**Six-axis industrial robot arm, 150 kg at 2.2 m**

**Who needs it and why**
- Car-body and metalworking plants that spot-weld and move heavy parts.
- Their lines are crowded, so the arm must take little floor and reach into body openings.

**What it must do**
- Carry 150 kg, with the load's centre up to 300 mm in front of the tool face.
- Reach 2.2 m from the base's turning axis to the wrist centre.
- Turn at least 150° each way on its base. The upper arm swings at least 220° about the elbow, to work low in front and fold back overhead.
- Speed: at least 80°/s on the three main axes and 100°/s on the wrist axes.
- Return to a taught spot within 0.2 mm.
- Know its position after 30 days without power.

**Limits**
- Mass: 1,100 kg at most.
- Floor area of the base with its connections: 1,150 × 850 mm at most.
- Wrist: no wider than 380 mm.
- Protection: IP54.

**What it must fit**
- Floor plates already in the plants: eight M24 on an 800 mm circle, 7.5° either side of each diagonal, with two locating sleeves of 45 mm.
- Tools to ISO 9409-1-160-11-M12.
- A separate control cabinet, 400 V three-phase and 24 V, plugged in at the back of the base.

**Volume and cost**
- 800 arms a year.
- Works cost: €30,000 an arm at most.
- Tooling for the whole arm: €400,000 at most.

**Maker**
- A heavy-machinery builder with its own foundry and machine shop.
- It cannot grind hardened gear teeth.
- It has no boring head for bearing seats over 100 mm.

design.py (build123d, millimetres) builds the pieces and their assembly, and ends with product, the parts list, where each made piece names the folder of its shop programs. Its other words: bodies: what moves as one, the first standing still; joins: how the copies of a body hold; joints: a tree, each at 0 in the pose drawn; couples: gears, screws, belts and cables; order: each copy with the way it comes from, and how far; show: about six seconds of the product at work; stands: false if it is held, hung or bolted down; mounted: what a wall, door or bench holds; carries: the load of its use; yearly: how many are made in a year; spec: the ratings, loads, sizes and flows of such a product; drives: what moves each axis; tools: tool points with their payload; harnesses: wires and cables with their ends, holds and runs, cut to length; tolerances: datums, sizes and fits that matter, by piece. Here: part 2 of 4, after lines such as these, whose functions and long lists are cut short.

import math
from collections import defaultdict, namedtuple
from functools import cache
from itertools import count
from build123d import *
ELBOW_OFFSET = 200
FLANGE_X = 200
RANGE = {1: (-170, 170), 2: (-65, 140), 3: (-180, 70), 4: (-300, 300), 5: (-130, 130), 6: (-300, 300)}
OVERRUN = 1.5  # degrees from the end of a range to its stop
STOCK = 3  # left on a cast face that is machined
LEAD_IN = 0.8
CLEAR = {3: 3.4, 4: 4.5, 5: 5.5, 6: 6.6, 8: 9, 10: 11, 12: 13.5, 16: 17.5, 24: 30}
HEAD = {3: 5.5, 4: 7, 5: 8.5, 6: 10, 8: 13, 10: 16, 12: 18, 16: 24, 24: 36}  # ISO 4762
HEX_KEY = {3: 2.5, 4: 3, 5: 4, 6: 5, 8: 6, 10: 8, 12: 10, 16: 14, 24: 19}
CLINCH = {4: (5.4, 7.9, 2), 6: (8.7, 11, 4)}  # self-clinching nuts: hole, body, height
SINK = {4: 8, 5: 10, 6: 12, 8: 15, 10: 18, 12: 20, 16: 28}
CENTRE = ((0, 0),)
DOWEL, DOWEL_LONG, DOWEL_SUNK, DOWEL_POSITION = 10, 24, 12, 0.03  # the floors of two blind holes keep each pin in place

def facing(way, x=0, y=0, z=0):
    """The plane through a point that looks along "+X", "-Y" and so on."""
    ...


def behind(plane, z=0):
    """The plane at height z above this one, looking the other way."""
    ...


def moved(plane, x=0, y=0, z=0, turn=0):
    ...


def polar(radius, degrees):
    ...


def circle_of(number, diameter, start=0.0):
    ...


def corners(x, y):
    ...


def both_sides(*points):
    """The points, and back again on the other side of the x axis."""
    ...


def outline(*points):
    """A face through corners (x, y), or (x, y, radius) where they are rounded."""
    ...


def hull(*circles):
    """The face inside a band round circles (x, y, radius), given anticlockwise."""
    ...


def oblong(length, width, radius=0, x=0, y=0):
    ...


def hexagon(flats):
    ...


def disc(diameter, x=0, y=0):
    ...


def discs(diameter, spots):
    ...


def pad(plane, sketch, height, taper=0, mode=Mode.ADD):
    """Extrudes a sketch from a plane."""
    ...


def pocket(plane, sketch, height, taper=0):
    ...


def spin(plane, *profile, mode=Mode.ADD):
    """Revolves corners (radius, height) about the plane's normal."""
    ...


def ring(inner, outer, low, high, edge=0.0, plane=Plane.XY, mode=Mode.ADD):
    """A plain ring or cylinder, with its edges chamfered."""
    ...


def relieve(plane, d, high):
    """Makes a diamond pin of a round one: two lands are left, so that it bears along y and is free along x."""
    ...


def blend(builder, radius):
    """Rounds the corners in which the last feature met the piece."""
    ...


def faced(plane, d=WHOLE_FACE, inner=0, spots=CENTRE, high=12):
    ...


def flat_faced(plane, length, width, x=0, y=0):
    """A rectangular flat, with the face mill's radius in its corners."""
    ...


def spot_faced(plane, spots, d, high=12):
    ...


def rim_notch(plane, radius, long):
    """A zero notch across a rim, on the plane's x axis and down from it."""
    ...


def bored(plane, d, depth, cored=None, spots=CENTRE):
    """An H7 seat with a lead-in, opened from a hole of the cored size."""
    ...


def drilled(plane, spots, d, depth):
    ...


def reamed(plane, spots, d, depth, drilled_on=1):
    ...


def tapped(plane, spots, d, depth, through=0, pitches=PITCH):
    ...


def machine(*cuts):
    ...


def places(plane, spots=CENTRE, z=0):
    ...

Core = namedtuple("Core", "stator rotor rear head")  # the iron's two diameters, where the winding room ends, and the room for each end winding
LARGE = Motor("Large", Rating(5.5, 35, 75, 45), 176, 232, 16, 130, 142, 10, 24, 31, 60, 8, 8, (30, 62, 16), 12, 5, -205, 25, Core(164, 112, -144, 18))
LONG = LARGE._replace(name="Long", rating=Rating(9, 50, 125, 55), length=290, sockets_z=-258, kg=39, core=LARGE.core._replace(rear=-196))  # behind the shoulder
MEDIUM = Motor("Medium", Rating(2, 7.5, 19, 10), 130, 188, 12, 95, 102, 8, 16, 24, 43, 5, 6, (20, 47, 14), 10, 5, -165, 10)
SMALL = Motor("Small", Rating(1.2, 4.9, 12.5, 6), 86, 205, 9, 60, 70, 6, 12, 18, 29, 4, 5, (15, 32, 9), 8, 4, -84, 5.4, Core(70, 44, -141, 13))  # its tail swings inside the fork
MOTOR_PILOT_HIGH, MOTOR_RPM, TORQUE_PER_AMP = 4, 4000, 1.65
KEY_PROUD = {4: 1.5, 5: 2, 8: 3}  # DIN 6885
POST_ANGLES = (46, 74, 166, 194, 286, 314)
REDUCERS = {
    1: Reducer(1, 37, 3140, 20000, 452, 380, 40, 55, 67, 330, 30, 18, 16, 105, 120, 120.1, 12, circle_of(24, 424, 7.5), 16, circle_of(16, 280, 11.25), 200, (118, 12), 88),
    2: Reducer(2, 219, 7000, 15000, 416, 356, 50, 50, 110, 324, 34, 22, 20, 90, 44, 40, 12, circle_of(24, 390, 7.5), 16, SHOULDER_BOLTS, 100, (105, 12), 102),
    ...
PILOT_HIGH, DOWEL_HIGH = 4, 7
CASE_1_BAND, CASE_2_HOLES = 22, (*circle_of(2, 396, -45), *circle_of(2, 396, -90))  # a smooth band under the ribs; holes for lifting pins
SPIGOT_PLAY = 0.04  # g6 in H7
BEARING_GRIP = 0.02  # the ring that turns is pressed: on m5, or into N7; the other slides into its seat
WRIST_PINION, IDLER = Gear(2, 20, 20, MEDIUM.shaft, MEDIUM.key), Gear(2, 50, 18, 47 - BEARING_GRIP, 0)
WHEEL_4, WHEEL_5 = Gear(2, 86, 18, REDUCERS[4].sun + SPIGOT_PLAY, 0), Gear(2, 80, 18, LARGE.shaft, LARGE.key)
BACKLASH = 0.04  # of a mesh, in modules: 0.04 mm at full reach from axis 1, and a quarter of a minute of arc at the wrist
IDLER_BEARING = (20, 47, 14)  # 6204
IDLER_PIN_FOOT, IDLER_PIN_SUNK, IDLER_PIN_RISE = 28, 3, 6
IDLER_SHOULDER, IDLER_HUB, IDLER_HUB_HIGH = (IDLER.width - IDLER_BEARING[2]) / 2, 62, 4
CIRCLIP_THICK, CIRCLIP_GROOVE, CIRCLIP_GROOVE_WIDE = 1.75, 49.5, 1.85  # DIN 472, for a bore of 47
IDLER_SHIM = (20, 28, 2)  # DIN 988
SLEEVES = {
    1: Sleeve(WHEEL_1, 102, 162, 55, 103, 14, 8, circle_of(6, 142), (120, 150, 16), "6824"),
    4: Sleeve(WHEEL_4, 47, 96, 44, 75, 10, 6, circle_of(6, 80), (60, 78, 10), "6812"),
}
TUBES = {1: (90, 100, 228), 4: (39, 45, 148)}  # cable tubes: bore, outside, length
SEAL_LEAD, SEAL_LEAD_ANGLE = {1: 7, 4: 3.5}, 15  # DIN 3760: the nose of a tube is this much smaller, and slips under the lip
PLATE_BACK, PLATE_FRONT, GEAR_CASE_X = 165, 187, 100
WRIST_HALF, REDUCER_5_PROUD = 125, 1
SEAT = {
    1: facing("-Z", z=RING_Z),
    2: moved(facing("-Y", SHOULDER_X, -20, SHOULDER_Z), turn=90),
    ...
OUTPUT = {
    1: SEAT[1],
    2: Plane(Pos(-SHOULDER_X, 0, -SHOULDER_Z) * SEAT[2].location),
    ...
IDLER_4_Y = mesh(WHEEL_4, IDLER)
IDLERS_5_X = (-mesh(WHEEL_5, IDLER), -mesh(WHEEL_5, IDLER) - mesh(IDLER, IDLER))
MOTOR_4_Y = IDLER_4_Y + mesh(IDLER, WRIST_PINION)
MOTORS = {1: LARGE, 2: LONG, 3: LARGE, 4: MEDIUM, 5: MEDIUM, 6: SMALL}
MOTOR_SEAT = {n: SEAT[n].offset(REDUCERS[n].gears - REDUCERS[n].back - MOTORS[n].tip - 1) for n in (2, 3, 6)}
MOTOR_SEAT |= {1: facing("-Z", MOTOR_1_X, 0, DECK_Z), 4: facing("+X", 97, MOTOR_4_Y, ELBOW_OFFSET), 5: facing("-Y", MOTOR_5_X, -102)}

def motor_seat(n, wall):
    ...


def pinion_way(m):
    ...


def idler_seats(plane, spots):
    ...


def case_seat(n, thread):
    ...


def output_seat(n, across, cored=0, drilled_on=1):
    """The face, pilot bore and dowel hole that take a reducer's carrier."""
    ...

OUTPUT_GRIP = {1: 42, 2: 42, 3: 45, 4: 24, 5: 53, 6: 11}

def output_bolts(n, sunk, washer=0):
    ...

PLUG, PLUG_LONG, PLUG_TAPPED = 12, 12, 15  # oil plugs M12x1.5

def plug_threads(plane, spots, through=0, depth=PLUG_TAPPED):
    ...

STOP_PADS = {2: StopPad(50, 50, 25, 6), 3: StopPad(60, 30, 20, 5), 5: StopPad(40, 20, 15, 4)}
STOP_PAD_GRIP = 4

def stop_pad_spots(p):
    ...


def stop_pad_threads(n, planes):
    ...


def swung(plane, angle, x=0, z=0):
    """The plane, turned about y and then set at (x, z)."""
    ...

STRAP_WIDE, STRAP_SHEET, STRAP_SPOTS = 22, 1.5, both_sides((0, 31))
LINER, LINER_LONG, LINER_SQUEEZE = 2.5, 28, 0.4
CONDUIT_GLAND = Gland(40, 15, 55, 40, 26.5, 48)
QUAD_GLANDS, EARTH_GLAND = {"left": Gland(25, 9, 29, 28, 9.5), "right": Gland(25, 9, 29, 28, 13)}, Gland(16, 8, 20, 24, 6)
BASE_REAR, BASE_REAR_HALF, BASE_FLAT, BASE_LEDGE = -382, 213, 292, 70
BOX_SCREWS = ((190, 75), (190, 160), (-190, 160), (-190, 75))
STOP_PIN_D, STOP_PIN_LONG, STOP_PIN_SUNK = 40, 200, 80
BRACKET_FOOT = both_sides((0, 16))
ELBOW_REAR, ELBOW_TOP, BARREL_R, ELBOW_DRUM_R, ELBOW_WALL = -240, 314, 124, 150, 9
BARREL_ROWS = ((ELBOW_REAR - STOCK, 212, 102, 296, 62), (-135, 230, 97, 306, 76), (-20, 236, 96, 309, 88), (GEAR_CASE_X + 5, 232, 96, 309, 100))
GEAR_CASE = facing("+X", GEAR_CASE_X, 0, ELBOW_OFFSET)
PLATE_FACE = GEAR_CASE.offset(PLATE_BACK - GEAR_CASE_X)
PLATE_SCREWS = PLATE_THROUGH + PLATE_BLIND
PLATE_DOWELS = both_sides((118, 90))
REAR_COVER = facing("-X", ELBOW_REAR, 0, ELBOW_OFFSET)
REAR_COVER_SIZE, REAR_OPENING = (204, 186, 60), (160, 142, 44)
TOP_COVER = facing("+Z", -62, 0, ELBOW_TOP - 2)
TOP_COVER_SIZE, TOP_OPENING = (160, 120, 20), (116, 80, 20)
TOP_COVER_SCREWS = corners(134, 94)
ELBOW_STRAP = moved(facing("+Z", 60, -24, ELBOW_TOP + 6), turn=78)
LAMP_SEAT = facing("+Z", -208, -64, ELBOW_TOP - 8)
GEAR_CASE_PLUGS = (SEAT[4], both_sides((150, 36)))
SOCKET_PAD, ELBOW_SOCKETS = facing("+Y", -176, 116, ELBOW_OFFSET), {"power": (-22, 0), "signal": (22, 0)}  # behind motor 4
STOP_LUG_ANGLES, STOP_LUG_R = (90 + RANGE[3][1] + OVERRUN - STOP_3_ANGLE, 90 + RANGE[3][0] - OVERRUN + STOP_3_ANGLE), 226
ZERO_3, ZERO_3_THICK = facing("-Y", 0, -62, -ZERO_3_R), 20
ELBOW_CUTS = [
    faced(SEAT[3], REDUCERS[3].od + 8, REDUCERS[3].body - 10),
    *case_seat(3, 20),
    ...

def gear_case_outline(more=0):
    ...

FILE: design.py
def barrel(wall=0):
    loft([facing("+X", x) * oblong(wide - 2 * wall, top - low - 2 * wall, r - wall, 0, (low + top) / 2) for x, wide, low, top, r in BARREL_ROWS])


@cache
def elbow_skin():
    low, high = STOP_LUG_ANGLES
    with BuildPart() as housing:
        barrel()
        pad(facing("-Y", y=-2), hull((0, 0, ELBOW_DRUM_R - 8), (110, 150, 30), (-150, 150, 30)), 54)  # web
        blend(housing, 10)
        pad(GEAR_CASE.offset(2), gear_case_outline(), PLATE_BACK + STOCK - GEAR_CASE_X - 2)
        pad(behind(MOTOR_SEAT[4], 8), oblong(136, 136, 22), 8 + STOCK)
        pad(behind(MOTOR_SEAT[4], 8), oblong(56, 32, 0, IDLER_4_Y - MOTOR_4_Y), 8 + STOCK)
        pad(SOCKET_PAD.offset(-14), oblong(96, 52, 24), 14 + STOCK, 3)
        pad(facing("-Y", y=-70), outline(polar(140, low), (PLATE_BACK - 3, (PLATE_BACK - 3) * math.tan(math.radians(low))), (PLATE_BACK - 3, 170, 20), (*polar(STOP_LUG_R, high), 8), polar(140, high)), 86)
        pad(facing("-Y", y=-20), outline(polar(140, low), (*polar(STOP_LUG_R, low), 6), (STOP_LUG_R - 10, 68, 6), (140, 74)), 136)
        fillet(housing.edges().group_by(Axis.Y)[0], 3)
        spin(SEAT[3], (0, STOCK), (ELBOW_DRUM_R + 3, STOCK), (ELBOW_DRUM_R + 6, 110), (0, 110), mode=Mode.SUBTRACT)
        spin(SEAT[3], (0, STOCK), (ELBOW_DRUM_R - 1, STOCK), (ELBOW_DRUM_R + 1, -69, 22), (0, -69))
        pad(ZERO_3.offset(-ZERO_3_THICK), hull((0, 0, 12), (0, 40, 24)), ZERO_3_THICK)
        pad(behind(MOTOR_SEAT[3], 14), oblong(184, 184, 26), 14 + STOCK, 3)
        pad(TOP_COVER.offset(-36), oblong(*(size + 4 for size in TOP_COVER_SIZE)), 36 + STOCK, 2)
        pad(ELBOW_STRAP.offset(-30), oblong(36, 82, 10), 30, 5)
        spin(LAMP_SEAT, (0, -50), (27, -50), (23, STOCK), (0, STOCK))
    return housing.part


@cache
def elbow_cable_room():
    """Behind the axis 4 gears, open to the top and the rear"""
    with BuildPart() as room:
        barrel(ELBOW_WALL)
        pad(facing("+X", ELBOW_REAR + 20, 0, ELBOW_OFFSET), oblong(300, 300), GEAR_CASE_X - 4 - ELBOW_REAR - 20, mode=Mode.INTERSECT)
        spin(SEAT[3], (0, 100), (ELBOW_DRUM_R + 18, 100), (ELBOW_DRUM_R + 16, -14, 10), (ELBOW_DRUM_R + 2, -36, 10), (ELBOW_DRUM_R - 8, -66, 16), (0, -66), mode=Mode.SUBTRACT)
        pocket(behind(TOP_COVER), discs(24, TOP_COVER_SCREWS), 21, 5)  # bosses keep these threads blind
        pad(REAR_COVER.offset(-30), oblong(*REAR_OPENING), 60)
        pad(TOP_COVER.offset(-50), oblong(*TOP_OPENING), 80)
    return room.part


@cache
def elbow_gear_room():
    """Oil room of the axis 4 gears"""
    with BuildPart() as room:
        pad(GEAR_CASE.offset(22), hull((0, 0, 94), (IDLER_4_Y + 6, 0, 56)), 80)
        pad(GEAR_CASE.offset(22), oblong(90, 60, 28, MOTOR_4_Y - 14), 80)
        pad(GEAR_CASE.offset(-30), [disc(52), disc(pinion_way(MEDIUM), MOTOR_4_Y)], 60)
    return room.part


@cache
def elbow_reducer_room():
    """Oil room of axis 3"""
    r, floor = REDUCERS[3].body / 2 - STOCK, -REDUCERS[3].back - 6
    with BuildPart() as room:
        spin(SEAT[3], (0, 30), (r, 30), (r, floor, 4), (pinion_way(LARGE) / 2, floor), (pinion_way(LARGE) / 2, -110), (0, -110))
    return room.part


def make_elbow_housing():
    with BuildPart() as housing:
        add(elbow_skin())
        add([elbow_cable_room(), elbow_gear_room(), elbow_reducer_room()], mode=Mode.SUBTRACT)
        machine(*ELBOW_CUTS)
    return housing.part


PLATE_THICK, PLATE_GRIP = PLATE_FRONT - PLATE_BACK, 11
ZERO_4_ANGLE = 75
GEAR_PLATE_CUTS = [
    faced(behind(PLATE_FACE)),
    reamed(behind(PLATE_FACE), PLATE_DOWELS, DOWEL, DOWEL_SUNK + 1),
    faced(SEAT[4]),
    bored(SEAT[4], REDUCERS[4].body, PLATE_THICK + 0.5),
    tapped(SEAT[4], REDUCERS[4].case_spots, 10, 15),
    drilled(SEAT[4], PLATE_SCREWS, CLEAR[10] + 1, PLATE_THICK),
    spot_faced(PLATE_FACE.offset(PLATE_GRIP), PLATE_SCREWS, SINK[10]),
    rim_notch(moved(SEAT[4], turn=ZERO_4_ANGLE), BARREL_R - 2, 12),
    plug_threads(*GEAR_CASE_PLUGS, PLATE_THICK + 1),
]


@cache
def gear_plate_skin():
    with BuildPart() as plate:
        pad(PLATE_FACE.offset(-STOCK), gear_case_outline(), PLATE_THICK + 2 * STOCK, 4)
        pocket(behind(SEAT[4], STOCK), disc(REDUCERS[4].body - 2 * STOCK + 2), PLATE_THICK + 2 * STOCK, 2)
    return plate.part


def make_gear_plate():
    with BuildPart() as plate:
        add(gear_plate_skin())
        machine(*GEAR_PLATE_CUTS)
    return plate.part


# ---------------------------------------------------------------- neck and wrist

WRIST_R, WRIST_REAR, WRIST_REAR_HALF, WRIST_STEP = 123, -495, 93, (-255, -345)
NECK_R, NECK_FLANGE_R, NECK_BORE = 88, 110, 144
NECK_FACE = facing("+X", WRIST_REAR)
NECK_LONG = WRIST_REAR - OUTPUT[4].origin.X - REDUCERS[4].out
# The wrist's bolts lie outside the gear case, so that a long straight driver passes it; axis 4 is turned half round for the left pair
WRIST_BOLTS, WRIST_DOWELS, WRIST_BOLT_GRIP = corners(218, 154), ((-100, 0), (100, 0)), 24
NECK_WASHER, WRIST_WASHER = (10.5, 25, 4), (17, 35, 5)  # thick steel washers keep the aluminium under 85 MPa
TUBE_4_SUNK, NECK_FLOOR = 20, OUTPUT_GRIP[4] + 2
NECK_CUTS = [
    *output_seat(4, 2 * NECK_FLANGE_R + 4, TUBES[4][0]),
    bored(behind(OUTPUT[4], REDUCERS[4].out + PILOT_HIGH + 1), TUBES[4][1], TUBE_4_SUNK - PILOT_HIGH - 1, TUBES[4][0]),
    *output_bolts(4, 8, NECK_WASHER[1]),
    faced(NECK_FACE, 316, NECK_BORE - 4),
    drilled(NECK_FACE, WRIST_BOLTS, CLEAR[16], WRIST_BOLT_GRIP + 24),
    reamed(NECK_FACE, WRIST_DOWELS, DOWEL, DOWEL_SUNK),
    spot_faced(behind(NECK_FACE, -WRIST_BOLT_GRIP), WRIST_BOLTS, WRIST_WASHER[1] + 5, 30),
    rim_notch(behind(moved(OUTPUT[4], turn=ZERO_4_ANGLE), REDUCERS[4].out), NECK_FLANGE_R - 6, 12),
]


@cache
def neck_skin():
    with BuildPart() as neck:
        spin(OUTPUT[4].offset(REDUCERS[4].out), (0, -STOCK), (NECK_FLANGE_R - 6, -STOCK), (NECK_FLANGE_R - 6, 26, 8), (NECK_R, 36, 16), (NECK_R, NECK_LONG - 10), (0, NECK_LONG - 10))
        flare = ((-62, 150, 150, 70), (-26, 253, 189, 17), (STOCK, 254, 190, 17))
        loft([NECK_FACE.offset(x) * oblong(wide, high, radius) for x, wide, high, radius in flare], ruled=True)
        blend(neck, 10)
    return neck.part


@cache
def neck_room():
    with BuildPart() as room:
        spin(OUTPUT[4].offset(REDUCERS[4].out), (0, -30), (TUBES[4][0] / 2, -30), (TUBES[4][0] / 2, NECK_FLOOR, 5), (NECK_BORE / 2, NECK_FLOOR, 4), (NECK_BORE / 2, NECK_LONG + 30), (0, NECK_LONG + 30))
    return room.part


def make_neck():
    with BuildPart() as neck:
        add(neck_skin())
        add(neck_room(), mode=Mode.SUBTRACT)
        machine(*NECK_CUTS)
    return neck.part


FORK_HALF, FORK_ROOT, RIM = 93, -212, 22
GEAR_SIDE, CABLE_SIDE = facing("-Y", y=-WRIST_HALF), facing("+Y", y=WRIST_HALF)
CABLE_SIDE_LESS = 9  # the left cheek is slimmer


def cover_screws(less):
    r = WRIST_R - RIM / 2 - less
    return both_sides(polar(r, 22), polar(r, 67), (-50, r), (-160, r), (-243, r), (-335, 86), (-423, 84), (-484, 30))


WRIST_CROWN = ((-WRIST_HALF - STOCK, 0, 0), (0, 3, 5), (WRIST_HALF + STOCK, -CABLE_SIDE_LESS, 0))  # y, and how much fuller in front and behind
PIVOT_BEARING = (90, 125, 18)  # 6918-2RS
PIVOT_FLOAT = 0.3  # of its outer ring, each way: the reducer alone sets the tilt housing along axis 5
PIVOT_CAP_SCREWS = circle_of(6, 142, 30)
TIE_MOUNTS, TIE_MOUNT_SCREW = {"cheek": moved(CABLE_SIDE, -214, 44), "loop": moved(CABLE_SIDE, -124, 62)}, ((0, 16),)
CHEEK_SEAT = behind(SEAT[5], REDUCERS[5].flange)
TIE_BRACKET_SCREWS = ((-12, 48), (12, 48))
# Two lugs of the tilt housing meet the pads on a wedge inside the left cheek
STOP_5_X, STOP_5_Y, STOP_5_Z = 105, 79, 64
WRIST_STOPS = [swung(facing(way, STOP_5_X, STOP_5_Y, -side * (STOP_5_Z + STOP_PADS[5].thick)), end + side * OVERRUN) for way, side, end in zip(("-Z", "+Z"), (-1, 1), RANGE[5])]
TOOL_WAY = 208  # the fork's root is scooped for a tool as wide as the flange
WRIST_CUTS = [
    faced(GEAR_SIDE),
    bored(GEAR_SIDE, REDUCERS[5].od + 1, REDUCERS[5].flange - REDUCER_5_PROUD, REDUCERS[5].body - 2 * STOCK),
    bored(CHEEK_SEAT, REDUCERS[5].body, 18),
    tapped(CHEEK_SEAT, REDUCERS[5].case_spots, 8, 20),
    *idler_seats(GEAR_SIDE, tuple((x, 0) for x in IDLERS_5_X)),
    tapped(GEAR_SIDE, cover_screws(0), 6, 14),
    rim_notch(GEAR_SIDE, WRIST_R, WRIST_HALF - FORK_HALF + 1),
    faced(CABLE_SIDE),
    bored(CABLE_SIDE, PIVOT_BEARING[1], PIVOT_BEARING[2] + 2 * PIVOT_FLOAT, 116),
    tapped(CABLE_SIDE, (*cover_screws(CABLE_SIDE_LESS), *PIVOT_CAP_SCREWS), 6, 14),
    *(tapped(plane, TIE_MOUNT_SCREW, 6, 14) for plane in TIE_MOUNTS.values()),
    flat_faced(behind(MOTOR_SEAT[5]), MEDIUM.side + 12, MEDIUM.side + 12),
    *motor_seat(5, 23),
    faced(behind(NECK_FACE), 330, 50),
    tapped(behind(NECK_FACE), WRIST_BOLTS, 16, 35),
    reamed(behind(NECK_FACE), WRIST_DOWELS, DOWEL, DOWEL_SUNK + 1, drilled_on=0),
    tapped(behind(NECK_FACE), TIE_BRACKET_SCREWS, 6, 12),
    *stop_pad_threads(5, WRIST_STOPS),
]


def wrist_corners(front, rear, end):
    """Side view of the wrist: radius in front, half height behind, and where it ends."""
    return both_sides((end, -rear, 8), (WRIST_STEP[1], -rear, 60), (WRIST_STEP[0], -front, 60), (front, -front, front - 0.5))


def wrist_outline(less, inset):
    return outline(*wrist_corners(WRIST_R - less - inset, WRIST_REAR_HALF - inset, WRIST_REAR + inset))


@cache
def wrist_skin():
    with BuildPart() as housing:
        loft([facing("-Y", y=y) * outline(*wrist_corners(WRIST_R + front, WRIST_REAR_HALF + rear, WRIST_REAR - STOCK - rear / 2)) for y, front, rear in WRIST_CROWN], ruled=True)
    return housing.part


@cache
def wrist_fork_room():
    """The gap between the cheeks, flared to let the tool flange in, with the two pivot bores."""
    flank = ((FORK_HALF + 22, -148), (FORK_HALF, -98), (FORK_HALF, 98), (FORK_HALF + 22, 148))
    with BuildPart() as room:
        pad(facing("+X", FORK_ROOT), outline(*flank, *((-y, -z) for y, z in flank)), 360)
        fillet(room.edges().group_by(Axis.X)[0].filter_by(lambda edge: abs(edge.center().Y) > 1), 10)
        tip, heel = (moved(WRIST_STOPS[0], along * (STOP_PADS[5].length / 2 + 3)).origin for along in (-1, 1))
        wedge = outline(*both_sides((tip.X, tip.Z, 3), (heel.X, heel.Z, 3), (heel.X - 30, heel.Z - 10, 6)))
        pocket(facing("+Y", y=STOP_5_Y - STOP_PADS[5].width / 2), wedge, 40)
        for side, end in zip((-1, 1), RANGE[5]):
            pad(swung(facing("+X", FLANGE_X - 10), end + side * OVERRUN), disc(TOOL_WAY), 90)
        pad(facing("-Y"), disc(REDUCERS[5].body - 2 * STOCK), 150)
        pad(facing("+Y"), disc(116), 150)
    return room.part


@cache
def wrist_motor_room():
    """Room for motor 5 and its plugs, open to the cable side"""
    floor = behind(MOTOR_SEAT[5], -STOCK)
    with BuildPart() as room:
        pad(floor, oblong(222, 144, 12, -37), 260)
        pad(floor.offset(16), oblong(60, 88, 12, -142), 244)
        pad(floor.offset(-50), disc(pinion_way(MEDIUM)), 60)
        pad(NECK_FACE.offset(-30), disc(64), 70)
    return room.part


def make_wrist_housing():
    with BuildPart() as housing:
        add(wrist_skin())
        add([wrist_fork_room(), wrist_motor_room()], mode=Mode.SUBTRACT)
        machine(*WRIST_CUTS)
    return housing.part


# Wrist covers, from the joint face up: height, radius in front, half height behind, rear end
COVER_HIGH, COVER_RIM, PLUG_BOSS_STOCK = 42, 12, 2.5
COVER_ROWS = ((COVER_RIM, 122, 92, -494), (27, 103, 83, -485), (38, 79, 72, -476), (COVER_HIGH, 63, 60, -468))
COVER_ROOM_ROWS = ((-25, 99, 70, -471), (-STOCK, 101, 72, -473), (19, 96, 69, -471), (30, 76, 63, -466), (35, 58, 53, -458))
COVER_FLUTES = ((-490, -210), (-48, 52))
COVER_PLUGS = [(facing("+Z", z=30), ((-85, -84),)), (facing("+Z", z=40), ((-385, 44),))]


def cover_cuts(less, plugs=()):
    screws = cover_screws(less)
    ports = [cut for port in plugs for cut in (spot_faced(*port, 24), plug_threads(*port, depth=19))]
    return [faced(facing("-Z")), drilled(facing("-Z"), screws, CLEAR[6], 34), spot_faced(facing("+Z", z=COVER_RIM), screws, 14, 32), *ports]


def cover_sections(less, rows):
    return [facing("+Z", z=z) * outline(*wrist_corners(front - less, rear - less * (z > COVER_RIM), end)) for z, front, rear, end in rows]


@cache
def cover_room(less):
    with BuildPart() as room:
        loft(cover_sections(less, COVER_ROOM_ROWS), ruled=True)
    return room.part


@cache
def cover_skin(less, plugs=False):
    with BuildPart() as cover:
        loft(cover_sections(less, ((-STOCK, WRIST_R, WRIST_REAR_HALF, WRIST_REAR), COVER_ROWS[0])))
        loft(cover_sections(less, COVER_ROWS))
        add(cover_room(less), mode=Mode.SUBTRACT)
        pocket(facing("-Z", z=COVER_HIGH + 1), [oblong(b - a, 46, 5, (a + b) / 2) for a, b in COVER_FLUTES], 3, 20)
        for plane, (spot,) in COVER_PLUGS if plugs else ():
            spin(moved(plane, *spot), (0, -15), (15.5, -15), (16.5, -5), (15, PLUG_BOSS_STOCK), (0, PLUG_BOSS_STOCK))
    return cover.part


def make_gear_cover():
    with BuildPart() as cover:
        add(cover_skin(0, plugs=True))
        machine(*cover_cuts(0, COVER_PLUGS))
    return cover.part


def make_cable_cover():
    with BuildPart() as cover:
        add(cover_skin(CABLE_SIDE_LESS))
        machine(*cover_cuts(CABLE_SIDE_LESS))
    return cover.part


TILT_R, TILT_CHEEK_R, TILT_GAP = 90, 66, 90
TILT_HALF = -OUTPUT[5].origin.Y - REDUCERS[5].out
TILT_BACK = MOTOR_SEAT[6].origin.X
PIVOT_SUNK, PIVOT_BORE = 4, 56
PIVOT_SEAT = facing("+Y", y=TILT_HALF - PIVOT_SUNK)
PIVOT_SCREWS = circle_of(6, 73, 30)
TILT_PLUGS = (behind(MOTOR_SEAT[6]), both_sides((0, 55)))
TILT_THROUGH = tuple(spot for spot in REDUCERS[6].case_spots if abs(spot[0]) > TILT_HALF)  # these hold the casting on the mill
ZERO_6_ANGLE = 195
TILT_CUTS = [
    faced(SEAT[6], 2 * TILT_R + 6, REDUCERS[6].body - 10),
    case_seat(6, 16)[0],
    tapped(SEAT[6], TILT_THROUGH, 8, 16, through=47),
    tapped(SEAT[6], tuple(spot for spot in REDUCERS[6].case_spots if spot not in TILT_THROUGH), 8, 16),
    flat_faced(behind(MOTOR_SEAT[6]), TILT_GAP - 2, 250),
    *motor_seat(6, 16),
    plug_threads(*TILT_PLUGS, 19),
    *output_seat(5, 2 * TILT_BACK - 2),
    tapped(behind(OUTPUT[5], REDUCERS[5].out), REDUCERS[5].out_spots, REDUCERS[5].out_screw, 21),
    rim_notch(moved(SEAT[6], turn=180), TILT_R, 20),
    rim_notch(moved(SEAT[6], turn=ZERO_6_ANGLE), TILT_R, 10),
    faced(facing("+Y", y=TILT_HALF), 2 * TILT_BACK - 2, 40),
    bored(facing("+Y", y=TILT_HALF), PIVOT_BEARING[0], PIVOT_SUNK, PIVOT_BORE),
    tapped(PIVOT_SEAT, PIVOT_SCREWS, 8, 17),
]


@cache
def tilt_skin():
    r, floor = REDUCERS[6].body / 2 - STOCK, -REDUCERS[6].back - 4
    rear = TILT_BACK - SEAT[6].origin.X
    with BuildPart() as housing:
        pad(facing("-Y", y=TILT_HALF + STOCK), hull((0, 0, TILT_CHEEK_R), (TILT_BACK + 4, -52, 8), (TILT_BACK + 4, 52, 8)), 2 * (TILT_HALF + STOCK))
        pocket(facing("+Z", z=-80), oblong(200, TILT_GAP, 0, TILT_BACK - STOCK - 100), 160)
        spin(SEAT[6], (0, rear), (TILT_R + 1, rear, 5), (TILT_R, STOCK), (0, STOCK))
        lug = STOP_5_Y + STOP_PADS[5].width / 2
        pad(SEAT[6].offset(rear), oblong(lug, 2 * STOP_5_Z, 2, lug / 2), STOP_PADS[5].length + 2)  # stop lugs
        spin(SEAT[6], (0, 10), (r, 10), (r, floor, 3), (pinion_way(SMALL) / 2, floor), (pinion_way(SMALL) / 2, rear - 10), (0, rear - 10), mode=Mode.SUBTRACT)
        pocket(facing("+Y"), disc(PIVOT_BORE), 80)
    return housing.part


def make_tilt_housing():
    with BuildPart() as housing:
        add(tilt_skin())
        machine(*TILT_CUTS)
    return housing.part


# Tool flange to ISO 9409-1-160-11-M12; z = 0 lies on the reducer's carrier
TOOL_FLANGE_D, TOOL_RECESS, TOOL_RECESS_FLOOR, TOOL_CIRCLE = 200, 100, 22, circle_of(12, 160, 90)
TOOL_FLANGE_THICK = FLANGE_X - SEAT[6].origin.X - REDUCERS[6].out
TOOL_FACE = facing("+Z", z=TOOL_FLANGE_THICK)
TOOL_FLANGE_CUTS = [
    reamed(TOOL_FACE, TOOL_CIRCLE[:1], 12, 15),
    tapped(TOOL_FACE, TOOL_CIRCLE[1:], 12, 20),
    drilled(facing("+Z", z=TOOL_RECESS_FLOOR), REDUCERS[6].out_spots, CLEAR[10], TOOL_RECESS_FLOOR + 1),
    spot_faced(facing("+Z", z=OUTPUT_GRIP[6]), REDUCERS[6].out_spots, SINK[10], TOOL_RECESS_FLOOR - OUTPUT_GRIP[6]),
    output_seat(6, 0)[2]._replace(plane=facing("-Z")),
    rim_notch(moved(TOOL_FACE, turn=ZERO_6_ANGLE), TOOL_FLANGE_D / 2, TOOL_FLANGE_THICK + 0.5),
]

# ---------------------------------------------------------------- turned pieces

# Steps (diameter, from, to) outside and inside, and grooves in the bore; every mouth and end has a lead-in, and the top may have a nose (radial, long)
Turned = namedtuple("Turned", "outside inside edge nose grooves", defaults=((), LEAD_IN, None, ()))
FOAM_RING = (42, 54, 3)  # the pivot's nose presses it on motor 6, round the plugs
PIVOT_LONG, PIVOT_NOSE = WRIST_HALF - PIVOT_FLOAT - PIVOT_SEAT.origin.Y, PIVOT_SEAT.origin.Y - SMALL.side / 2 - 0.7 * FOAM_RING[2]
PIVOT_JOURNAL = (PIVOT_BEARING[0] + BEARING_GRIP, PIVOT_LONG - PIVOT_BEARING[2], PIVOT_LONG)
TOOL_FLANGE = Turned(((TOOL_FLANGE_D, 0, TOOL_FLANGE_THICK),), ((REDUCERS[6].pilot, 0, PILOT_HIGH + 1), (0, PILOT_HIGH + 1, TOOL_RECESS_FLOOR), (TOOL_RECESS, TOOL_RECESS_FLOOR, TOOL_FLANGE_THICK)), 1)
PIVOT = Turned(
    ((FOAM_RING[1], -PIVOT_NOSE, 0), (PIVOT_BEARING[0] - SPIGOT_PLAY, 0, PIVOT_JOURNAL[1]), PIVOT_JOURNAL, (100, PIVOT_LONG, PIVOT_LONG + 3)),
    ((FOAM_RING[0], -PIVOT_NOSE, 4), (PIVOT_BORE - 4, 4, PIVOT_LONG + 3)),
    0.5,
)
PIVOT_END, REEL_SCREWS = facing("+Z", z=PIVOT_LONG + 3), circle_of(2, 76)
PIVOT_CUTS = [drilled(PIVOT_END, PIVOT_SCREWS, CLEAR[8], PIVOT_LONG + 4), tapped(PIVOT_END, REEL_SCREWS, 4, 10)]
IDLER_PIN_TOP = IDLER_PIN_RISE + IDLER_BEARING[2] + IDLER_SHIM[2] - 0.5
IDLER_PIN = Turned(((IDLER_PIN_FOOT - SPIGOT_PLAY, -IDLER_PIN_SUNK, IDLER_PIN_RISE), (IDLER_BEARING[0], IDLER_PIN_RISE, IDLER_PIN_TOP)), ((CLEAR[8], -IDLER_PIN_SUNK, IDLER_PIN_TOP),), 0.4)
TUBE_PRESS = {1: 0.08, 4: 0.06}  # ground, and set with retaining compound
STOP_PIN_GRIP = STOP_PIN_LONG - 38
STOP_PIN = Turned(((STOP_PIN_D - 0.2, 0, STOP_PIN_LONG),), ((CLEAR[12], 0, STOP_PIN_GRIP), (SINK[12], STOP_PIN_GRIP, STOP_PIN_LONG)), 1)


def cable_tube(n):
    bore, outside, length = TUBES[n]
    lead = SEAL_LEAD[n] / 2
    return Turned(((outside + TUBE_PRESS[n], 0, length),), ((bore, 0, length),), 0.6, (lead, lead / math.tan(math.radians(SEAL_LEAD_ANGLE))))


def stepped(steps, edge, nose):
    """Corners (radius, z) along the steps, chamfered at both ends."""
    points = [(d / 2, z) for d, low, high in steps for z in (low, high)]
    (first, low), (last, high), (radial, long) = points[0], points[-1], nose or (edge, edge)
    return [(first - edge, low), (first, low + edge), *points[1:-1], (last, high - long), (last - radial, high)]


def turn(shape):
    low, high = shape.outside[0][1], shape.outside[-1][2]
    spin(Plane.XY, (0, low), *stepped(shape.outside, shape.edge, shape.nose), (0, high))
    bore_out(shape)


def bore_out(shape):
    low, high = shape.outside[0][1], shape.outside[-1][2]
    for d, start, end in shape.inside:
        if d:
            r, e = d / 2, shape.edge
            lower = [(r + e, start), (r, start + e)] if start == low else [(r, start)]
            upper = [(r, end - e), (r + e, end)] if end == high else [(r, end)]
            spin(Plane.XY, (0, start), *lower, *upper, (0, end), mode=Mode.SUBTRACT)
    for groove in shape.grooves:
        ring(0, *groove, mode=Mode.SUBTRACT)


def make_turned(shape, cuts=()):
    with BuildPart() as piece:
        turn(shape)
        machine(*cuts)
    return piece.part


def make_tool_flange():
    return make_turned(TOOL_FLANGE, TOOL_FLANGE_CUTS)


def make_pivot():
    return make_turned(PIVOT, PIVOT_CUTS)


def make_idler_pin():
    return make_turned(IDLER_PIN)


def make_cable_tube(n):
    return make_turned(cable_tube(n))


def make_stop_pin():
    return make_turned(STOP_PIN)


# Cable reel of axis 5: it lines the pivot's mouth, roofs the screws of pivot and bearing cap, and carries the leads of motor 6 on its drum
REEL_SEAT = PIVOT_SEAT.offset(PIVOT_END.origin.Z)
REEL_SPIGOT_D, REEL_DRUM, REEL_DISC, REEL_WALL, REEL_DRAFT = 51.6, 57, 156, 2.5, 0.3
REEL_UNDER, REEL_HIGH, REEL_SPIGOT, REEL_GRIP = 8.5, 31, 12, 2.5
REEL_TIE, REEL_TIE_Z, REEL_GATE = -140, 19, 110  # where the leads are tied; and the degrees of the drum that are left open for them, behind the tie


def reel_tie_slots():
    return [oblong(6, 2, 0, 0, REEL_TIE_Z + side * 5) for side in (1, -1)]


def make_cable_reel():
    """The tie lies on +x."""
    spigot, drum, rim, floor = REEL_SPIGOT_D / 2, REEL_DRUM / 2, REEL_DISC / 2, REEL_UNDER + REEL_WALL
    bore, inside, bosses = spigot - REEL_WALL, drum - REEL_WALL, moved(Plane.XY, turn=-REEL_TIE)
    with BuildPart() as reel:
        spin(Plane.XY, (inside, floor), (drum, floor), (drum - REEL_DRAFT, REEL_HIGH, 0.8), (inside + REEL_DRAFT, REEL_HIGH, 0.8))
        pocket(moved(Plane.XY, z=floor, turn=-14), outline((0, 0), *(polar(2 * drum, -share * REEL_GATE) for share in (0, 0.5, 1))), REEL_HIGH, -2)
        spin(Plane.XY, (bore - REEL_DRAFT, -REEL_SPIGOT), (spigot - REEL_DRAFT, -REEL_SPIGOT, 1), (spigot, REEL_UNDER, 1), (rim, REEL_UNDER), (rim - 0.1, floor, 1.2), (bore, floor, 2.4))
        pad(behind(bosses, REEL_UNDER), discs(12.5, REEL_SCREWS), REEL_UNDER, 1)
        pocket(bosses.offset(REEL_GRIP), discs(SINK[4], REEL_SCREWS), floor - REEL_GRIP, -1)
        pocket(bosses, discs(CLEAR[4], REEL_SCREWS), REEL_GRIP)
        pocket(facing("+X"), reel_tie_slots(), drum + 1)
    return reel.part


# ---------------------------------------------------------------- gears


def teeth_outline(g):
    """Involute teeth of 20 degrees, with a gap on +x."""
    pitch = g.module * g.teeth / 2
    base, root, tip = pitch * math.cos(math.radians(20)), pitch - 1.25 * g.module, pitch + g.module
    start = max(base + 0.1, root + 0.45 * g.module)

    def half_gap(r):
        angle = math.acos(base / r)
        return math.degrees(math.pi / 2 / g.teeth + BACKLASH * g.module / 4 / pitch + math.tan(angle) - angle - math.tan(math.radians(20)) + math.radians(20))

    floor = math.degrees(0.22 * g.module / root)
    flank = [(r, half_gap(r)) for r in (start, (start + pitch) / 2, pitch, (pitch + tip) / 2, tip)]
    foot = [(root, floor), (root + 0.15 * g.module, floor + 0.62 * (flank[0][1] - floor)), flank[0]]
    edges = []
    for k in range(g.teeth):
        middle = 360 * k / g.teeth
        for side in (1, -1):
            edges += [Edge.make_three_point_arc(*(polar(r, middle + side * a) for r, a in arc)) for arc in (foot, flank[:3], flank[2:])]
        edges.append(Edge.make_line(polar(root, middle - floor), polar(root, middle + floor)))
        edges.append(Edge.make_line(polar(tip, middle + flank[-1][1]), polar(tip, middle + 360 / g.teeth - flank[-1][1])))
    return Face(Wire(edges))

def gear_blank(g):
    """Wheels on a centre gear are dished for their screws; an idler has a shoulder and a groove for its bearing."""
    outside = ((g.module * (g.teeth + 2), 0, g.width),)
    for sleeve in SLEEVES.values():
        if g == sleeve.wheel:
            return Turned(outside, ((g.bore, 0, sleeve.web), (g.module * (g.teeth - 14), sleeve.web, g.width)), 0.3)
    if g == IDLER:
        top, clip = g.width + IDLER_HUB_HIGH, IDLER_SHOULDER + IDLER_BEARING[2]
        inside = (IDLER_BEARING[1] - 5, 0, IDLER_SHOULDER), (g.bore, IDLER_SHOULDER, top)
        return Turned((*outside, (IDLER_HUB, g.width, top)), inside, 0.3, grooves=((CIRCLIP_GROOVE, clip, clip + CIRCLIP_GROOVE_WIDE),))
    return Turned(outside, ((g.bore, 0, g.width),), 0.3)


def gear_cuts(g):
    return [drilled(facing("+Z", z=s.web), s.spots, CLEAR[s.screw], s.web + 1) for s in SLEEVES.values() if s.wheel == g]


def keyway_top(bore, key):
    return bore / 2 + KEY_PROUD[key] + 0.3


def keyway(bore, key, low, high):
    pocket(Plane.XY.offset(low), oblong(keyway_top(bore, key), key, 0, keyway_top(bore, key) / 2), high - low)


def make_gear(g):
    with BuildPart() as gear:
        pad(Plane.XY, teeth_outline(g), g.width)
        for hub in gear_blank(g).outside[1:]:
            ring(0, *hub)
        bore_out(gear_blank(g))
        if g.key:
            keyway(g.bore, g.key, 0, g.width)
        machine(*gear_cuts(g))
    return gear.part


# ---------------------------------------------------------------- motors


def motor_section(m):
    """A square with chamfered corners, fluted so that a driver reaches the flange's screws."""
    half, cut = m.side / 2, round(0.21 * m.side)
    octagon = outline(*both_sides((-half, cut - half), (cut - half, -half), (half - cut, -half), (half, cut - half)))
    return octagon.cut(*discs(HEAD[m.screw] + 6, corners(m.pitch, m.pitch))).face()


def motor_levels(m):
    """Bore; then, going back from the flange: front wall, winding room, rear wall, brake, resolver."""
    width, rear = m.bearing[2], m.core.rear if m.core else -round(0.62 * m.length)
    return round(0.8 * m.side) - 4, -width - 4, rear, rear - width, rear - width - round(0.16 * m.length), rear - width - round(0.24 * m.length)


def motor_core(m):
    bore, _, rear, *_ = motor_levels(m)
    return m.core or Core(bore, 2 * round(0.3 * bore), rear, round(0.08 * m.length))


def motor_cover_spots(m):
    return circle_of(4, m.side - 2 * m.cover_screw - 4)


# Power and signal socket: kind, place across the motor, diameter, height
MOTOR_SOCKETS = {
    LARGE: (("M23 6", -20, 26, 14), ("M12 12", 20, 14, 10)),
    LONG: (("M40 6", -22, 40, 18), ("M12 12", 26, 14, 10)),
    MEDIUM: (("M17 7", -17, 20, 11), ("M12 12", 17, 14, 10)),
    SMALL: (("M12 power 6", -10, 16, 0.5), ("M12 12", 10, 16, 0.5)),  # sunk push-pull sockets to IEC 61076-2-012, which pass the tilt housing's cheek
}
RATING_PLATE = (22, 38, 2)


def motor_threads(m):
    return [tapped(facing("-Z", z=-m.length), motor_cover_spots(m), m.cover_screw, 12)]


def o_ring_groove(plane, bore):
    """For a cord of 2.5, squeezed by a fifth."""
    ring(bore - 0.6, bore + 5.8, 0, 2, plane=plane, mode=Mode.SUBTRACT)


def make_motor_housing(m):
    bore, front, rear, wall, _, _ = motor_levels(m)
    with BuildPart() as housing:
        pad(facing("-Z"), oblong(m.side, m.side, round(m.side / 8)), m.flange)
        pad(facing("-Z", z=-m.flange), motor_section(m), m.length - m.flange)
        ring(0, m.pilot - SPIGOT_PLAY, -1, MOTOR_PILOT_HIGH, 0.5)
        for _, y, d, high in MOTOR_SOCKETS[m]:
            side = facing("+X", m.side / 2, y, m.sockets_z)
            ring(0, d, -1, high, plane=side)
            ring(d - 7, d - 2, high - 8, high, plane=side, mode=Mode.SUBTRACT)
        if m.side == LARGE.side:
            pad(facing("+X", m.side / 2, 10, -108), oblong(*RATING_PLATE), 1)
        seat, shaft, iron = m.bearing[1] / 2, m.bearing[0] / 2 + 0.1, motor_core(m).stator / 2
        spin(Plane.XY, (0, 5), (shaft, 5), (shaft, -4), (seat, -4), (seat, front), (iron, front), (iron, rear), (seat, rear), (seat, wall), (bore / 2, wall), (bore / 2, -m.length), (0, -m.length), mode=Mode.SUBTRACT)
        o_ring_groove(facing("-Z"), m.pilot + 4)
        pocket(facing("-Z"), discs(CLEAR[m.screw], corners(m.pitch, m.pitch)), m.flange)
        machine(*motor_threads(m))
    return housing.part


def make_motor_stator(m):
    (_, front, rear, *_), core = motor_levels(m), motor_core(m)
    r, gap, head = core.stator / 2, core.rotor / 2 + 0.5, core.head
    with BuildPart() as stator:
        spin(Plane.XY, (gap, rear + 3, 3), (r - 5, rear + 3, 3), (r - 5, rear + head), (r, rear + head), (r, front - head), (r - 5, front - head), (r - 5, front - 3, 3), (gap, front - 3, 3))
    return stator.part


def shaft_end(m, plane, length):
    """A keyed shaft end with its centre thread."""
    ring(0, m.shaft - 0.01, -1, length, 0.5, plane)
    pad(plane.offset(1), oblong(3 + KEY_PROUD[m.key], m.key - 0.02, 0, m.shaft / 2 + (KEY_PROUD[m.key] - 3) / 2), length - 3)
    machine(end_thread(m, plane.offset(length)))


def end_thread(m, plane):
    return tapped(plane, CENTRE, m.end_screw, 2 * m.end_screw + 3)


def make_motor_rotor(m):
    (_, front, rear, _, _, tail), core = motor_levels(m), motor_core(m)
    with BuildPart() as rotor:
        ring(0, m.bearing[0] - 0.05, tail, m.collar)
        ring(0, m.bearing[0] + 6, rear + 0.1, front - 0.1)
        ring(0, core.rotor, rear + core.head, front - core.head)
        shaft_end(m, Plane.XY.offset(m.collar), m.tip - m.collar)
    return rotor.part


def make_motor_brake(m):
    bore, _, _, wall, brake, _ = motor_levels(m)
    with BuildPart() as unit:
        ring(m.bearing[0] + 0.5, bore - 12, brake, wall, 1)
        ring(bore - 26, bore, wall - 8, wall - 4, mode=Mode.SUBTRACT)
    return unit.part


def make_motor_resolver(m):
    *_, brake, tail = motor_levels(m)
    return make_ring(m.bearing[0] + 0.5, m.bearing[1] + 4, brake - tail, tail, 1)


MOTOR_COVER_STOCK = 2


def motor_cover_cuts(m):
    return [faced(facing("-Z")), drilled(facing("-Z"), motor_cover_spots(m), CLEAR[m.cover_screw], m.cover + 1)]


def motor_cover_room(m):
    r = motor_levels(m)[0] / 2
    with BuildPart() as room:
        spin(Plane.XY, (0, -16), (r - 2, -16), (r, -MOTOR_COVER_STOCK), (r - 2, m.cover - 5, 3), (0, m.cover - 5))
    return room.part


@cache
def motor_cover_skin(m):
    half, cut = m.side / 2, round(0.21 * m.side)
    with BuildPart() as cover:
        pad(Plane.XY.offset(-MOTOR_COVER_STOCK), outline(*both_sides((-half, cut - half, 10), (cut - half, -half, 10), (half - cut, -half, 10), (half, cut - half, 10))), m.cover + MOTOR_COVER_STOCK, 2)
        fillet(cover.edges().group_by(Axis.Z)[-1], 2)
        add(motor_cover_room(m), mode=Mode.SUBTRACT)
    return cover.part


def make_motor_cover(m):
    with BuildPart() as cover:
        add(motor_cover_skin(m))
        machine(*motor_cover_cuts(m))
    return cover.part


# ---------------------------------------------------------------- reducers

THROW = 1.5  # of the crankshafts


def reducer_levels(r):
    """The case's bore; then, toward the output: hold flange, first disc, second main bearing, output plate."""
    hold = r.gears - r.back
    return r.hub + 8, hold, hold + r.race, r.out - r.plate - r.race, r.out - r.plate


def posts(r):
    """The bolts of axis 5 run through the posts."""
    if r.axis == 5:
        return 19, r.out_spots
    return round(0.13 * r.hub), [polar(round(0.32 * r.hub), a) for a in POST_ANGLES]


def journal(r):
    return round(0.1 * r.hub)


def case_joint(r):
    """The flange's joint face, looking toward the screws' heads, and the thickness under them."""
    return (behind(Plane.XY, r.flange) if r.axis == 5 else Plane.XY), r.flange - (r.case_screw if r.axis in (1, 4, 5) else 0)


def make_reducer_case(r):
    bore, _, low, high, _ = reducer_levels(r)
    joint, grip = case_joint(r)
    with BuildPart() as case:
        ring(bore, r.body - SPIGOT_PLAY, -r.back, r.out - 2, 0.5)
        if r.axis == 1:
            ring(bore + 2, r.od - 20, 0, r.flange, 1)
            pad(Plane.XY, discs(27, r.case_spots), r.flange - 2)
            ring(bore + 2, r.od, r.flange - CASE_1_BAND, r.flange, 1)
        else:
            ring(bore + 2, r.od, 0, r.flange, 0.5)
        ring(bore - r.race, bore + 1, low, high)  # pin ring
        o_ring_groove(joint, r.body + 3)
        pocket(joint, discs(CLEAR[r.case_screw], r.case_spots), r.flange)
        if r.axis == 2:
            pocket(Plane.XY.offset(r.flange / 2), discs(12, CASE_2_HOLES), r.flange / 2)
        if grip < r.flange:
            pocket(joint.offset(grip), discs(HEAD[r.case_screw] + 1, r.case_spots), r.flange - grip)
    return case.part


def carrier_threads(r):
    return [] if r.axis == 5 else [tapped(Plane.XY.offset(r.out), r.out_spots, r.out_screw, r.plate - 2, through=r.plate - 1)]


def output_ring(r):
    """Bore of the O-ring in the carrier's face; that of axis 5 lies outside the bolts, which come through the oil."""
    return r.hub - 18 if r.axis == 5 else r.pilot + 3


def make_reducer_carrier(r):
    bore, hold, low, high, plate = reducer_levels(r)
    with BuildPart() as carrier:
        ring(0, r.hub, plate, r.out, 0.5)
        ring(0, r.pilot - SPIGOT_PLAY, plate, r.out + PILOT_HIGH, 0.5)
        ring(0, r.dowel[1] - SPIGOT_PLAY, plate, r.out + DOWEL_HIGH, 1, moved(Plane.XY, r.dowel[0]))
        relieve(moved(Plane.XY, r.dowel[0], 0, r.out), r.dowel[1] - SPIGOT_PLAY, DOWEL_HIGH)
        ring(0, bore - 2 * r.race - 0.06, high, plate)
        ring(0, bore - 2 * r.race - 0.06, hold, low)
        pad(Plane.XY.offset(low), discs(*posts(r)), high - low)
        pocket(Plane.XY.offset(hold), discs(journal(r), circle_of(3, 2 * r.crank)), plate - hold - 4)
        pocket(Plane.XY.offset(hold), disc(r.bore), r.out + PILOT_HIGH - hold)
        if r.axis == 5:
            pocket(Plane.XY.offset(hold), discs(CLEAR[r.out_screw], r.out_spots), r.out - hold)
            pocket(Plane.XY.offset(plate + 5), disc(r.sun + 2), r.plate)
        o_ring_groove(facing("-Z", z=r.out), output_ring(r))
        machine(*carrier_threads(r))
    return carrier.part


def make_main_bearing(r):
    bore = reducer_levels(r)[0]
    return make_ring(bore - 2 * r.race, bore, r.race - 0.05, edge=1)


def disc_thick(r):
    _, _, low, high, _ = reducer_levels(r)
    return (high - low) / 2 - 1


def disc_level(r, k):
    return reducer_levels(r)[2] + 0.5 + k * (disc_thick(r) + 1)


def make_cycloid_disc(r):
    """Its lobes and the case's pins are left plain"""
    size, spots = posts(r)
    with BuildPart() as plate:
        ring(r.bore + 2 * THROW + 1, reducer_levels(r)[0] - r.race - 2 * THROW - 1, 0, disc_thick(r))
        pocket(Plane.XY, discs(size + 2 * THROW + 0.5, spots) + discs(journal(r) + 6, circle_of(3, 2 * r.crank)), disc_thick(r))
    return plate.part


def make_crankshaft(r):
    _, hold, _, _, plate = reducer_levels(r)
    with BuildPart() as crank:
        ring(0, journal(r), hold - 2, plate - 4)
        ring(0, 2 * r.crank - r.sun - 1, 1 - r.back, hold - 1)  # planet gear
        for k, side in enumerate((THROW, -THROW)):
            pad(Plane.XY.offset(disc_level(r, k)), disc(journal(r) + 6, side), disc_thick(r))
    return crank.part


WHEEL_5_SEAT = 4  # behind the reducer's flange


def input_threads(r):
    if r.axis in SLEEVES:
        s = SLEEVES[r.axis]
        return [tapped(facing("-Z", z=-s.seat), s.spots, s.screw, s.seat - r.back - 2)]
    return [end_thread(LARGE, facing("-Z", z=1 - WHEEL_5_SEAT - WHEEL_5.width))] if r.axis == 5 else []


def make_input_gear(r):
    """A centre gear round the cable tube, a shaft for the axis 5 wheel, or a sun gear on the motor's shaft."""
    _, hold, low, _, plate = reducer_levels(r)
    with BuildPart() as gear:
        if r.axis in SLEEVES:
            s = SLEEVES[r.axis]
            ring(s.bore, r.sun + BEARING_GRIP, -s.end, low - 1, 0.5)
            ring(s.bore, s.flange, -s.seat, -r.back - 2)
            machine(*input_threads(r))
        elif r.axis == 5:
            ring(0, r.sun, -WHEEL_5_SEAT, hold - 0.1)
            ring(0, r.bore - 0.1, 0, plate + 6)
            ring(0, r.sun, plate + 5.1, plate + 8)
            shaft_end(LARGE, facing("-Z", z=-WHEEL_5_SEAT), WHEEL_5.width - 1)
        else:
            m = MOTORS[r.axis]
            ring(m.shaft, r.sun, hold - (m.tip + 1 - m.collar), hold - 0.5, 0.5)
            keyway(m.shaft, m.key, hold - m.tip, hold)
    return gear.part


# ---------------------------------------------------------------- standard parts


def make_ring(inner, outer, width, low=0, edge=0.0):
    with BuildPart() as piece:
        ring(inner, outer, low, low + width, edge)
    return piece.part


def make_diamond_pin():
    with BuildPart() as pin:
        ring(0, DOWEL + 0.02, 0, DOWEL_SUNK, 0.5)  # p6 is tight in every H7 hole, so the pin stays as it was turned
        ring(0, DOWEL - 0.02, DOWEL_SUNK - 2, DOWEL_LONG, 1)
        relieve(Plane.XY.offset(DOWEL_SUNK), DOWEL - 0.02, DOWEL_LONG - DOWEL_SUNK)
    return pin.part


def make_bearing_ring(inner, outer, width, which):
    """The inner ring, or the outer ring with the balls, which run in a groove."""
    split, groove = inner / 2 + 0.16 * (outer - inner), 0.04 * (outer - inner)
    track = [(split, 0), (split, 0.25 * width), (split - groove, 0.4 * width), (split - groove, 0.6 * width), (split, 0.75 * width), (split, width)]
    with BuildPart() as piece:
        if which == "inner":
            spin(Plane.XY, (inner / 2, 0), *track, (inner / 2, width))
        else:
            spin(Plane.XY, (outer / 2, 0), *((r + 0.03, z) for r, z in track), (outer / 2, width))
    return piece.part


def make_circlip():
    """It is widest opposite its gap, and has an eye for the pliers at each end."""
    eyes = both_sides(polar(CIRCLIP_GROOVE / 2 - 3.6, 18))
    with BuildPart() as clip:
        pad(Plane.XY, pierced(disc(CIRCLIP_GROOVE), disc(CIRCLIP_GROOVE - 6.8, 1), oblong(CIRCLIP_GROOVE, 12, 0, CIRCLIP_GROOVE / 2)), CIRCLIP_THICK)
        pad(Plane.XY, discs(5.6, eyes), CIRCLIP_THICK)
        pocket(Plane.XY, discs(2.5, eyes), CIRCLIP_THICK)
    return clip.part


def make_lip_seal(inner, outer, width):
    a, b = inner / 2, outer / 2
    wall = (b - a) / 3
    with BuildPart() as seal:
        spin(Plane.XY, (a + wall / 2, 0), (b, 0), (b, width), (b - wall, width), (b - wall, wall), (a + 1.4 * wall, wall), (a + wall, width - 1), (a - 0.2, width - 1), (a - 0.2, width - 2))
    return seal.part


def make_o_ring(bore):
    with BuildPart() as seal:
        Torus(bore / 2 + 1.25, 1.25)
    return seal.part


def hex_socket(across, top, depth):
    pocket(facing("-Z", z=top), hexagon(across), depth)


@cache
def make_screw(d, length):
    r, head = d / 2, HEAD[d] / 2
    with BuildPart() as screw:
        spin(Plane.XY, (0, -length), (r - 0.5, -length), (r, 0.5 - length), (r, 0), (head, 0), (head, 0.9 * d), (head - 0.1 * d, d), (0, d))
        hex_socket(HEX_KEY[d], d, 0.55 * d)
    return screw.part


def make_lock_nut():
    with BuildPart() as nut:
        pad(Plane.XY, hexagon(10), 5.2)
        ring(0, 9.4, 4, 7, 0.7)
        pocket(Plane.XY, disc(6), 7)
    return nut.part


def make_clinch_nut(d):
    hole, body, high = CLINCH[d]
    with BuildPart() as nut:
        ring(d, hole, -0.9, high)
        ring(d, body, 0, high)
    return nut.part


def make_end_bush(bore, outside, long=10):
    """It lines the mouth of a cable tube."""
    a, b = bore / 2, outside / 2
    with BuildPart() as bush:
        spin(Plane.XY, (a - 0.6, -long), (a + 0.02, -long), (a + 0.02, 0), (b, 0), (b, 4, 1), (a - 2, 4, 2), (a - 2, -4))
    return bush.part


def make_drain_plug():
    """Its taper is left off"""
    with BuildPart() as plug:
        ring(0, PLUG, -10, 0, 0.5)
        hex_socket(6, 0, 5)
    return plug.part


def make_oil_plug():
    with BuildPart() as plug:
        ring(0, PLUG, -PLUG_LONG, 1, 0.5)
        ring(0, 18, 0, 4, 0.5)
        hex_socket(6, 4, 7)
    return plug.part


def make_stop_pad(p):
    with BuildPart() as block:
        pad(Plane.XY, oblong(p.length, p.width, 3), p.thick)
        fillet(block.edges().group_by(Axis.Z)[-1], 2)
        pocket(Plane.XY, discs(CLEAR[p.screw], stop_pad_spots(p)), p.thick)
        pocket(Plane.XY.offset(STOP_PAD_GRIP), discs(SINK[p.screw], stop_pad_spots(p)), p.thick)
    return block.part


def make_hole_plug():
    with BuildPart() as plug:
        spin(Plane.XY, (0, -5), (DRIVER_HOLE / 2 - 1, -5), (DRIVER_HOLE / 2 + 0.1, -3), (DRIVER_HOLE / 2 + 0.1, 0), (DRIVER_HOLE / 2 + 2, 0), (DRIVER_HOLE / 2 + 2, 2, 1), (0, 2))
    return plug.part


DAMPER_HIGH, BUFFER_GRIP = 30, 18


def make_damper():
    with BuildPart() as damper:
        pad(Plane.XY, oblong(50, 62, 12), DAMPER_HIGH, 8)
        fillet(damper.edges().group_by(Axis.Z)[-1], 5)
        machine(spot_faced(Plane.XY.offset(BUFFER_GRIP), CENTRE, 20, DAMPER_HIGH), drilled(Plane.XY.offset(BUFFER_GRIP), CENTRE, CLEAR[8], BUFFER_GRIP + 2))
    return damper.part


LAMP_STEM, LAMP_BODY, LAMP_LENS = 14, 96, 12


def make_lamp_body():
    with BuildPart() as lamp:
        spin(Plane.XY, (0, -LAMP_STEM), (8, -LAMP_STEM), (8, 0), (20, 0), (20, 36), (27, 42), (27, 54, 3), (18, 58), (18, LAMP_BODY - 8), (20, LAMP_BODY - 8), (20, LAMP_BODY), (0, LAMP_BODY))
    return lamp.part


def make_lamp_lens():
    with BuildPart() as lens:
        spin(Plane.XY, (0, LAMP_BODY), (16, LAMP_BODY), (15, LAMP_BODY + LAMP_LENS, 5), (0, LAMP_BODY + LAMP_LENS))
    return lens.part


# ---------------------------------------------------------------- sheet pieces

# A strip runs along +x from its first flat; a positive bend folds up. Holes are (x, y, diameter), taps (x, y, thread)
Strip = namedtuple("Strip", "thick width runs")
Flat = namedtuple("Flat", "length holes taps windows", defaults=((), (), ()))
Bend = namedtuple("Bend", "angle radius")


def bend_centre(thick, bend):
    return thick + bend.radius if bend.angle > 0 else -bend.radius


def walk(strip, start=Plane.XY):
    """The plane on which each run begins, and the one where the last ends."""
    planes = [start]
    for run in strip.runs:
        if isinstance(run, Flat):
            step = Pos(run.length, 0, 0)
        else:
            step = Pos(0, 0, bend_centre(strip.thick, run)) * Rot(0, -run.angle, 0) * Pos(0, 0, -bend_centre(strip.thick, run))
        planes.append(Plane(planes[-1].location * step))
    return planes


def flat_face(strip, flat):
    openings = [disc(d, x, y) for x, y, d in flat.holes] + [oblong(*window) for window in flat.windows]
    return oblong(flat.length, strip.width, 0, flat.length / 2).cut(*openings).face()


def strip_taps(strip):
    flats = [(run, plane) for run, plane in zip(strip.runs, walk(strip)) if isinstance(run, Flat)]
    return [tapped(behind(plane), ((x, -y),), d, strip.thick + 2) for run, plane in flats for x, y, d in run.taps]


def make_strip(strip):
    with BuildPart() as piece:
        for run, plane in zip(strip.runs, walk(strip)):
            if isinstance(run, Flat):
                pad(plane, flat_face(strip, run), strip.thick)
            else:
                section = plane * (Plane.YZ * oblong(strip.width, strip.thick, 0, 0, strip.thick / 2))
                revolve(section, Axis(plane.origin + plane.z_dir * bend_centre(strip.thick, run), plane.y_dir * -run.angle), abs(run.angle))
        machine(*strip_taps(strip))
    return piece.part


def strap(bundle):
    """An omega whose first screw hole lies 9 from its end."""
    t, reach, radius = STRAP_SHEET, STRAP_SPOTS[0][1], bundle / 2 + LINER
    ear, leg = reach + 9 - radius - 2 * t, radius - 2 * t - LINER_SQUEEZE
    return Strip(t, STRAP_WIDE, (Flat(ear, ((9, 0, CLEAR[6]),)), Bend(90, t), Flat(leg), Bend(-180, radius), Flat(leg), Bend(90, t), Flat(ear, ((ear - 9, 0, CLEAR[6]),))))


BRACKET_HEEL, BRACKET_STRAP = 14, 24
CABLE_BRACKET = Strip(4, 82, (Flat(32, tuple((BRACKET_HEEL, y, CLEAR[8]) for _, y in BRACKET_FOOT)), Bend(90, 5), Flat(68), Bend(-118, 5), Flat(38, tuple((BRACKET_STRAP, y, CLINCH[6][0]) for _, y in STRAP_SPOTS))))
TIE_HEEL, TIE_REACH = 10, 52
TIE_BRACKET = Strip(2, 40, (Flat(47, tuple((TIE_HEEL, x, CLEAR[6]) for x, _ in TIE_BRACKET_SCREWS)), Bend(90, 2), Flat(TIE_REACH + 6, both_sides((TIE_REACH - 4, 9, 6)))))

# Connection box: wall, front, floor and rim are TIG welded all round
BOX_SHEET, COVER_SHEET, BOX_LOW, BOX_HIGH, BOX_LID_REAR = 3, 4, 40, 190, -622
BOX_RIM_THICK, BOX_RIM_WIDE, BOX_FRONT_HALF = 6, 24, 176
BOX_FRONT = facing("-X", BASE_REAR, 0, (BOX_LOW + BOX_HIGH) / 2)
BOX_START = moved(BOX_FRONT, -BOX_FRONT_HALF, turn=180)
BOX_EAR, BOX_SIDE = 34, (Bend(20, 3), Flat(91), Bend(70, 3), Flat(128), Bend(90, 3))
*_, BOX_END, BOX_CORNER = (plane.origin for plane in walk(Strip(BOX_SHEET, 0, (Flat(BOX_EAR), *BOX_SIDE)), BOX_START))
BOX_REAR = facing("-X", BOX_CORNER.X)
LID_SCREWS = both_sides((-395, 0), (-395, 195), (-480, 288), (-564, 200), (-564, 0))
POWER_SOCKET, SIZE_24B_SCREWS, POWER_INSERT = moved(BOX_REAR, -190, -110), corners(130, 32), (112, 35, 3)  # heavy-duty size 24B
# Entries in the front: the power conduit, the quads for each side of the frame, and the base's earth lead
BOX_ENTRIES = {
    "conduit": ("Conduit gland", CONDUIT_GLAND, facing("+X", BASE_REAR, 0, 95)),
    "left quads": ("Frame signal gland", QUAD_GLANDS["left"], facing("+X", BASE_REAR, 120, 112)),
    "right quads": ("Arm signal gland", QUAD_GLANDS["right"], facing("+X", BASE_REAR, 66, 112)),
    "earth lead": ("Earth lead gland", EARTH_GLAND, facing("+X", BASE_REAR, -90, 85)),
}
SIGNAL_SOCKET = moved(BOX_REAR, 236, -150)
BOARD_THICK, STANDOFF = 1.6, 12
BOARD_Z = BOX_LOW - BOX_SHEET + STANDOFF
BRAKE_BOARD, BRAKE_BOARD_SIZE, BRAKE_BOARD_HOLES = facing("+Z", BOX_CORNER.X + 35.5, -25, BOARD_Z), (60, 130), corners(48, 118) + ((-8, 0),)
BUTTONS_Y, BUTTON_ROW = (-40, -24, -8, 8, 24, 40), moved(BOX_REAR, BRAKE_BOARD.origin.Y, -BOARD_Z - BOARD_THICK - 4)
MEASURE_BOARD, MEASURE_BOARD_SIZE, MEASURE_BOARD_HOLES = facing("+Z", -485, 192, BOARD_Z), (120, 120), corners(110, 110)
BATTERY, BATTERY_SCREWS = facing("+Z", -416, 86, BOX_LOW), both_sides((0, 36))
EARTH_BAR, EARTH_WAYS, EARTH_PITCH, EARTH_BAR_HIGH, EARTH_BAR_SCREWS = facing("+Z", -425, -181, BOX_LOW), 10, 9, 12, both_sides((0, 55))
DRIVER_HOLE = 14  # in the rear wall, in line with each screw in the front


def spots_on(plane, other, spots=CENTRE):
    """Spots of another plane, as this one sees them."""
    return [tuple(plane.to_local_coords(place.position))[:2] for place in places(other, spots)]


def driver_holes():
    return [(y, -z) for y, z in BOX_SCREWS]
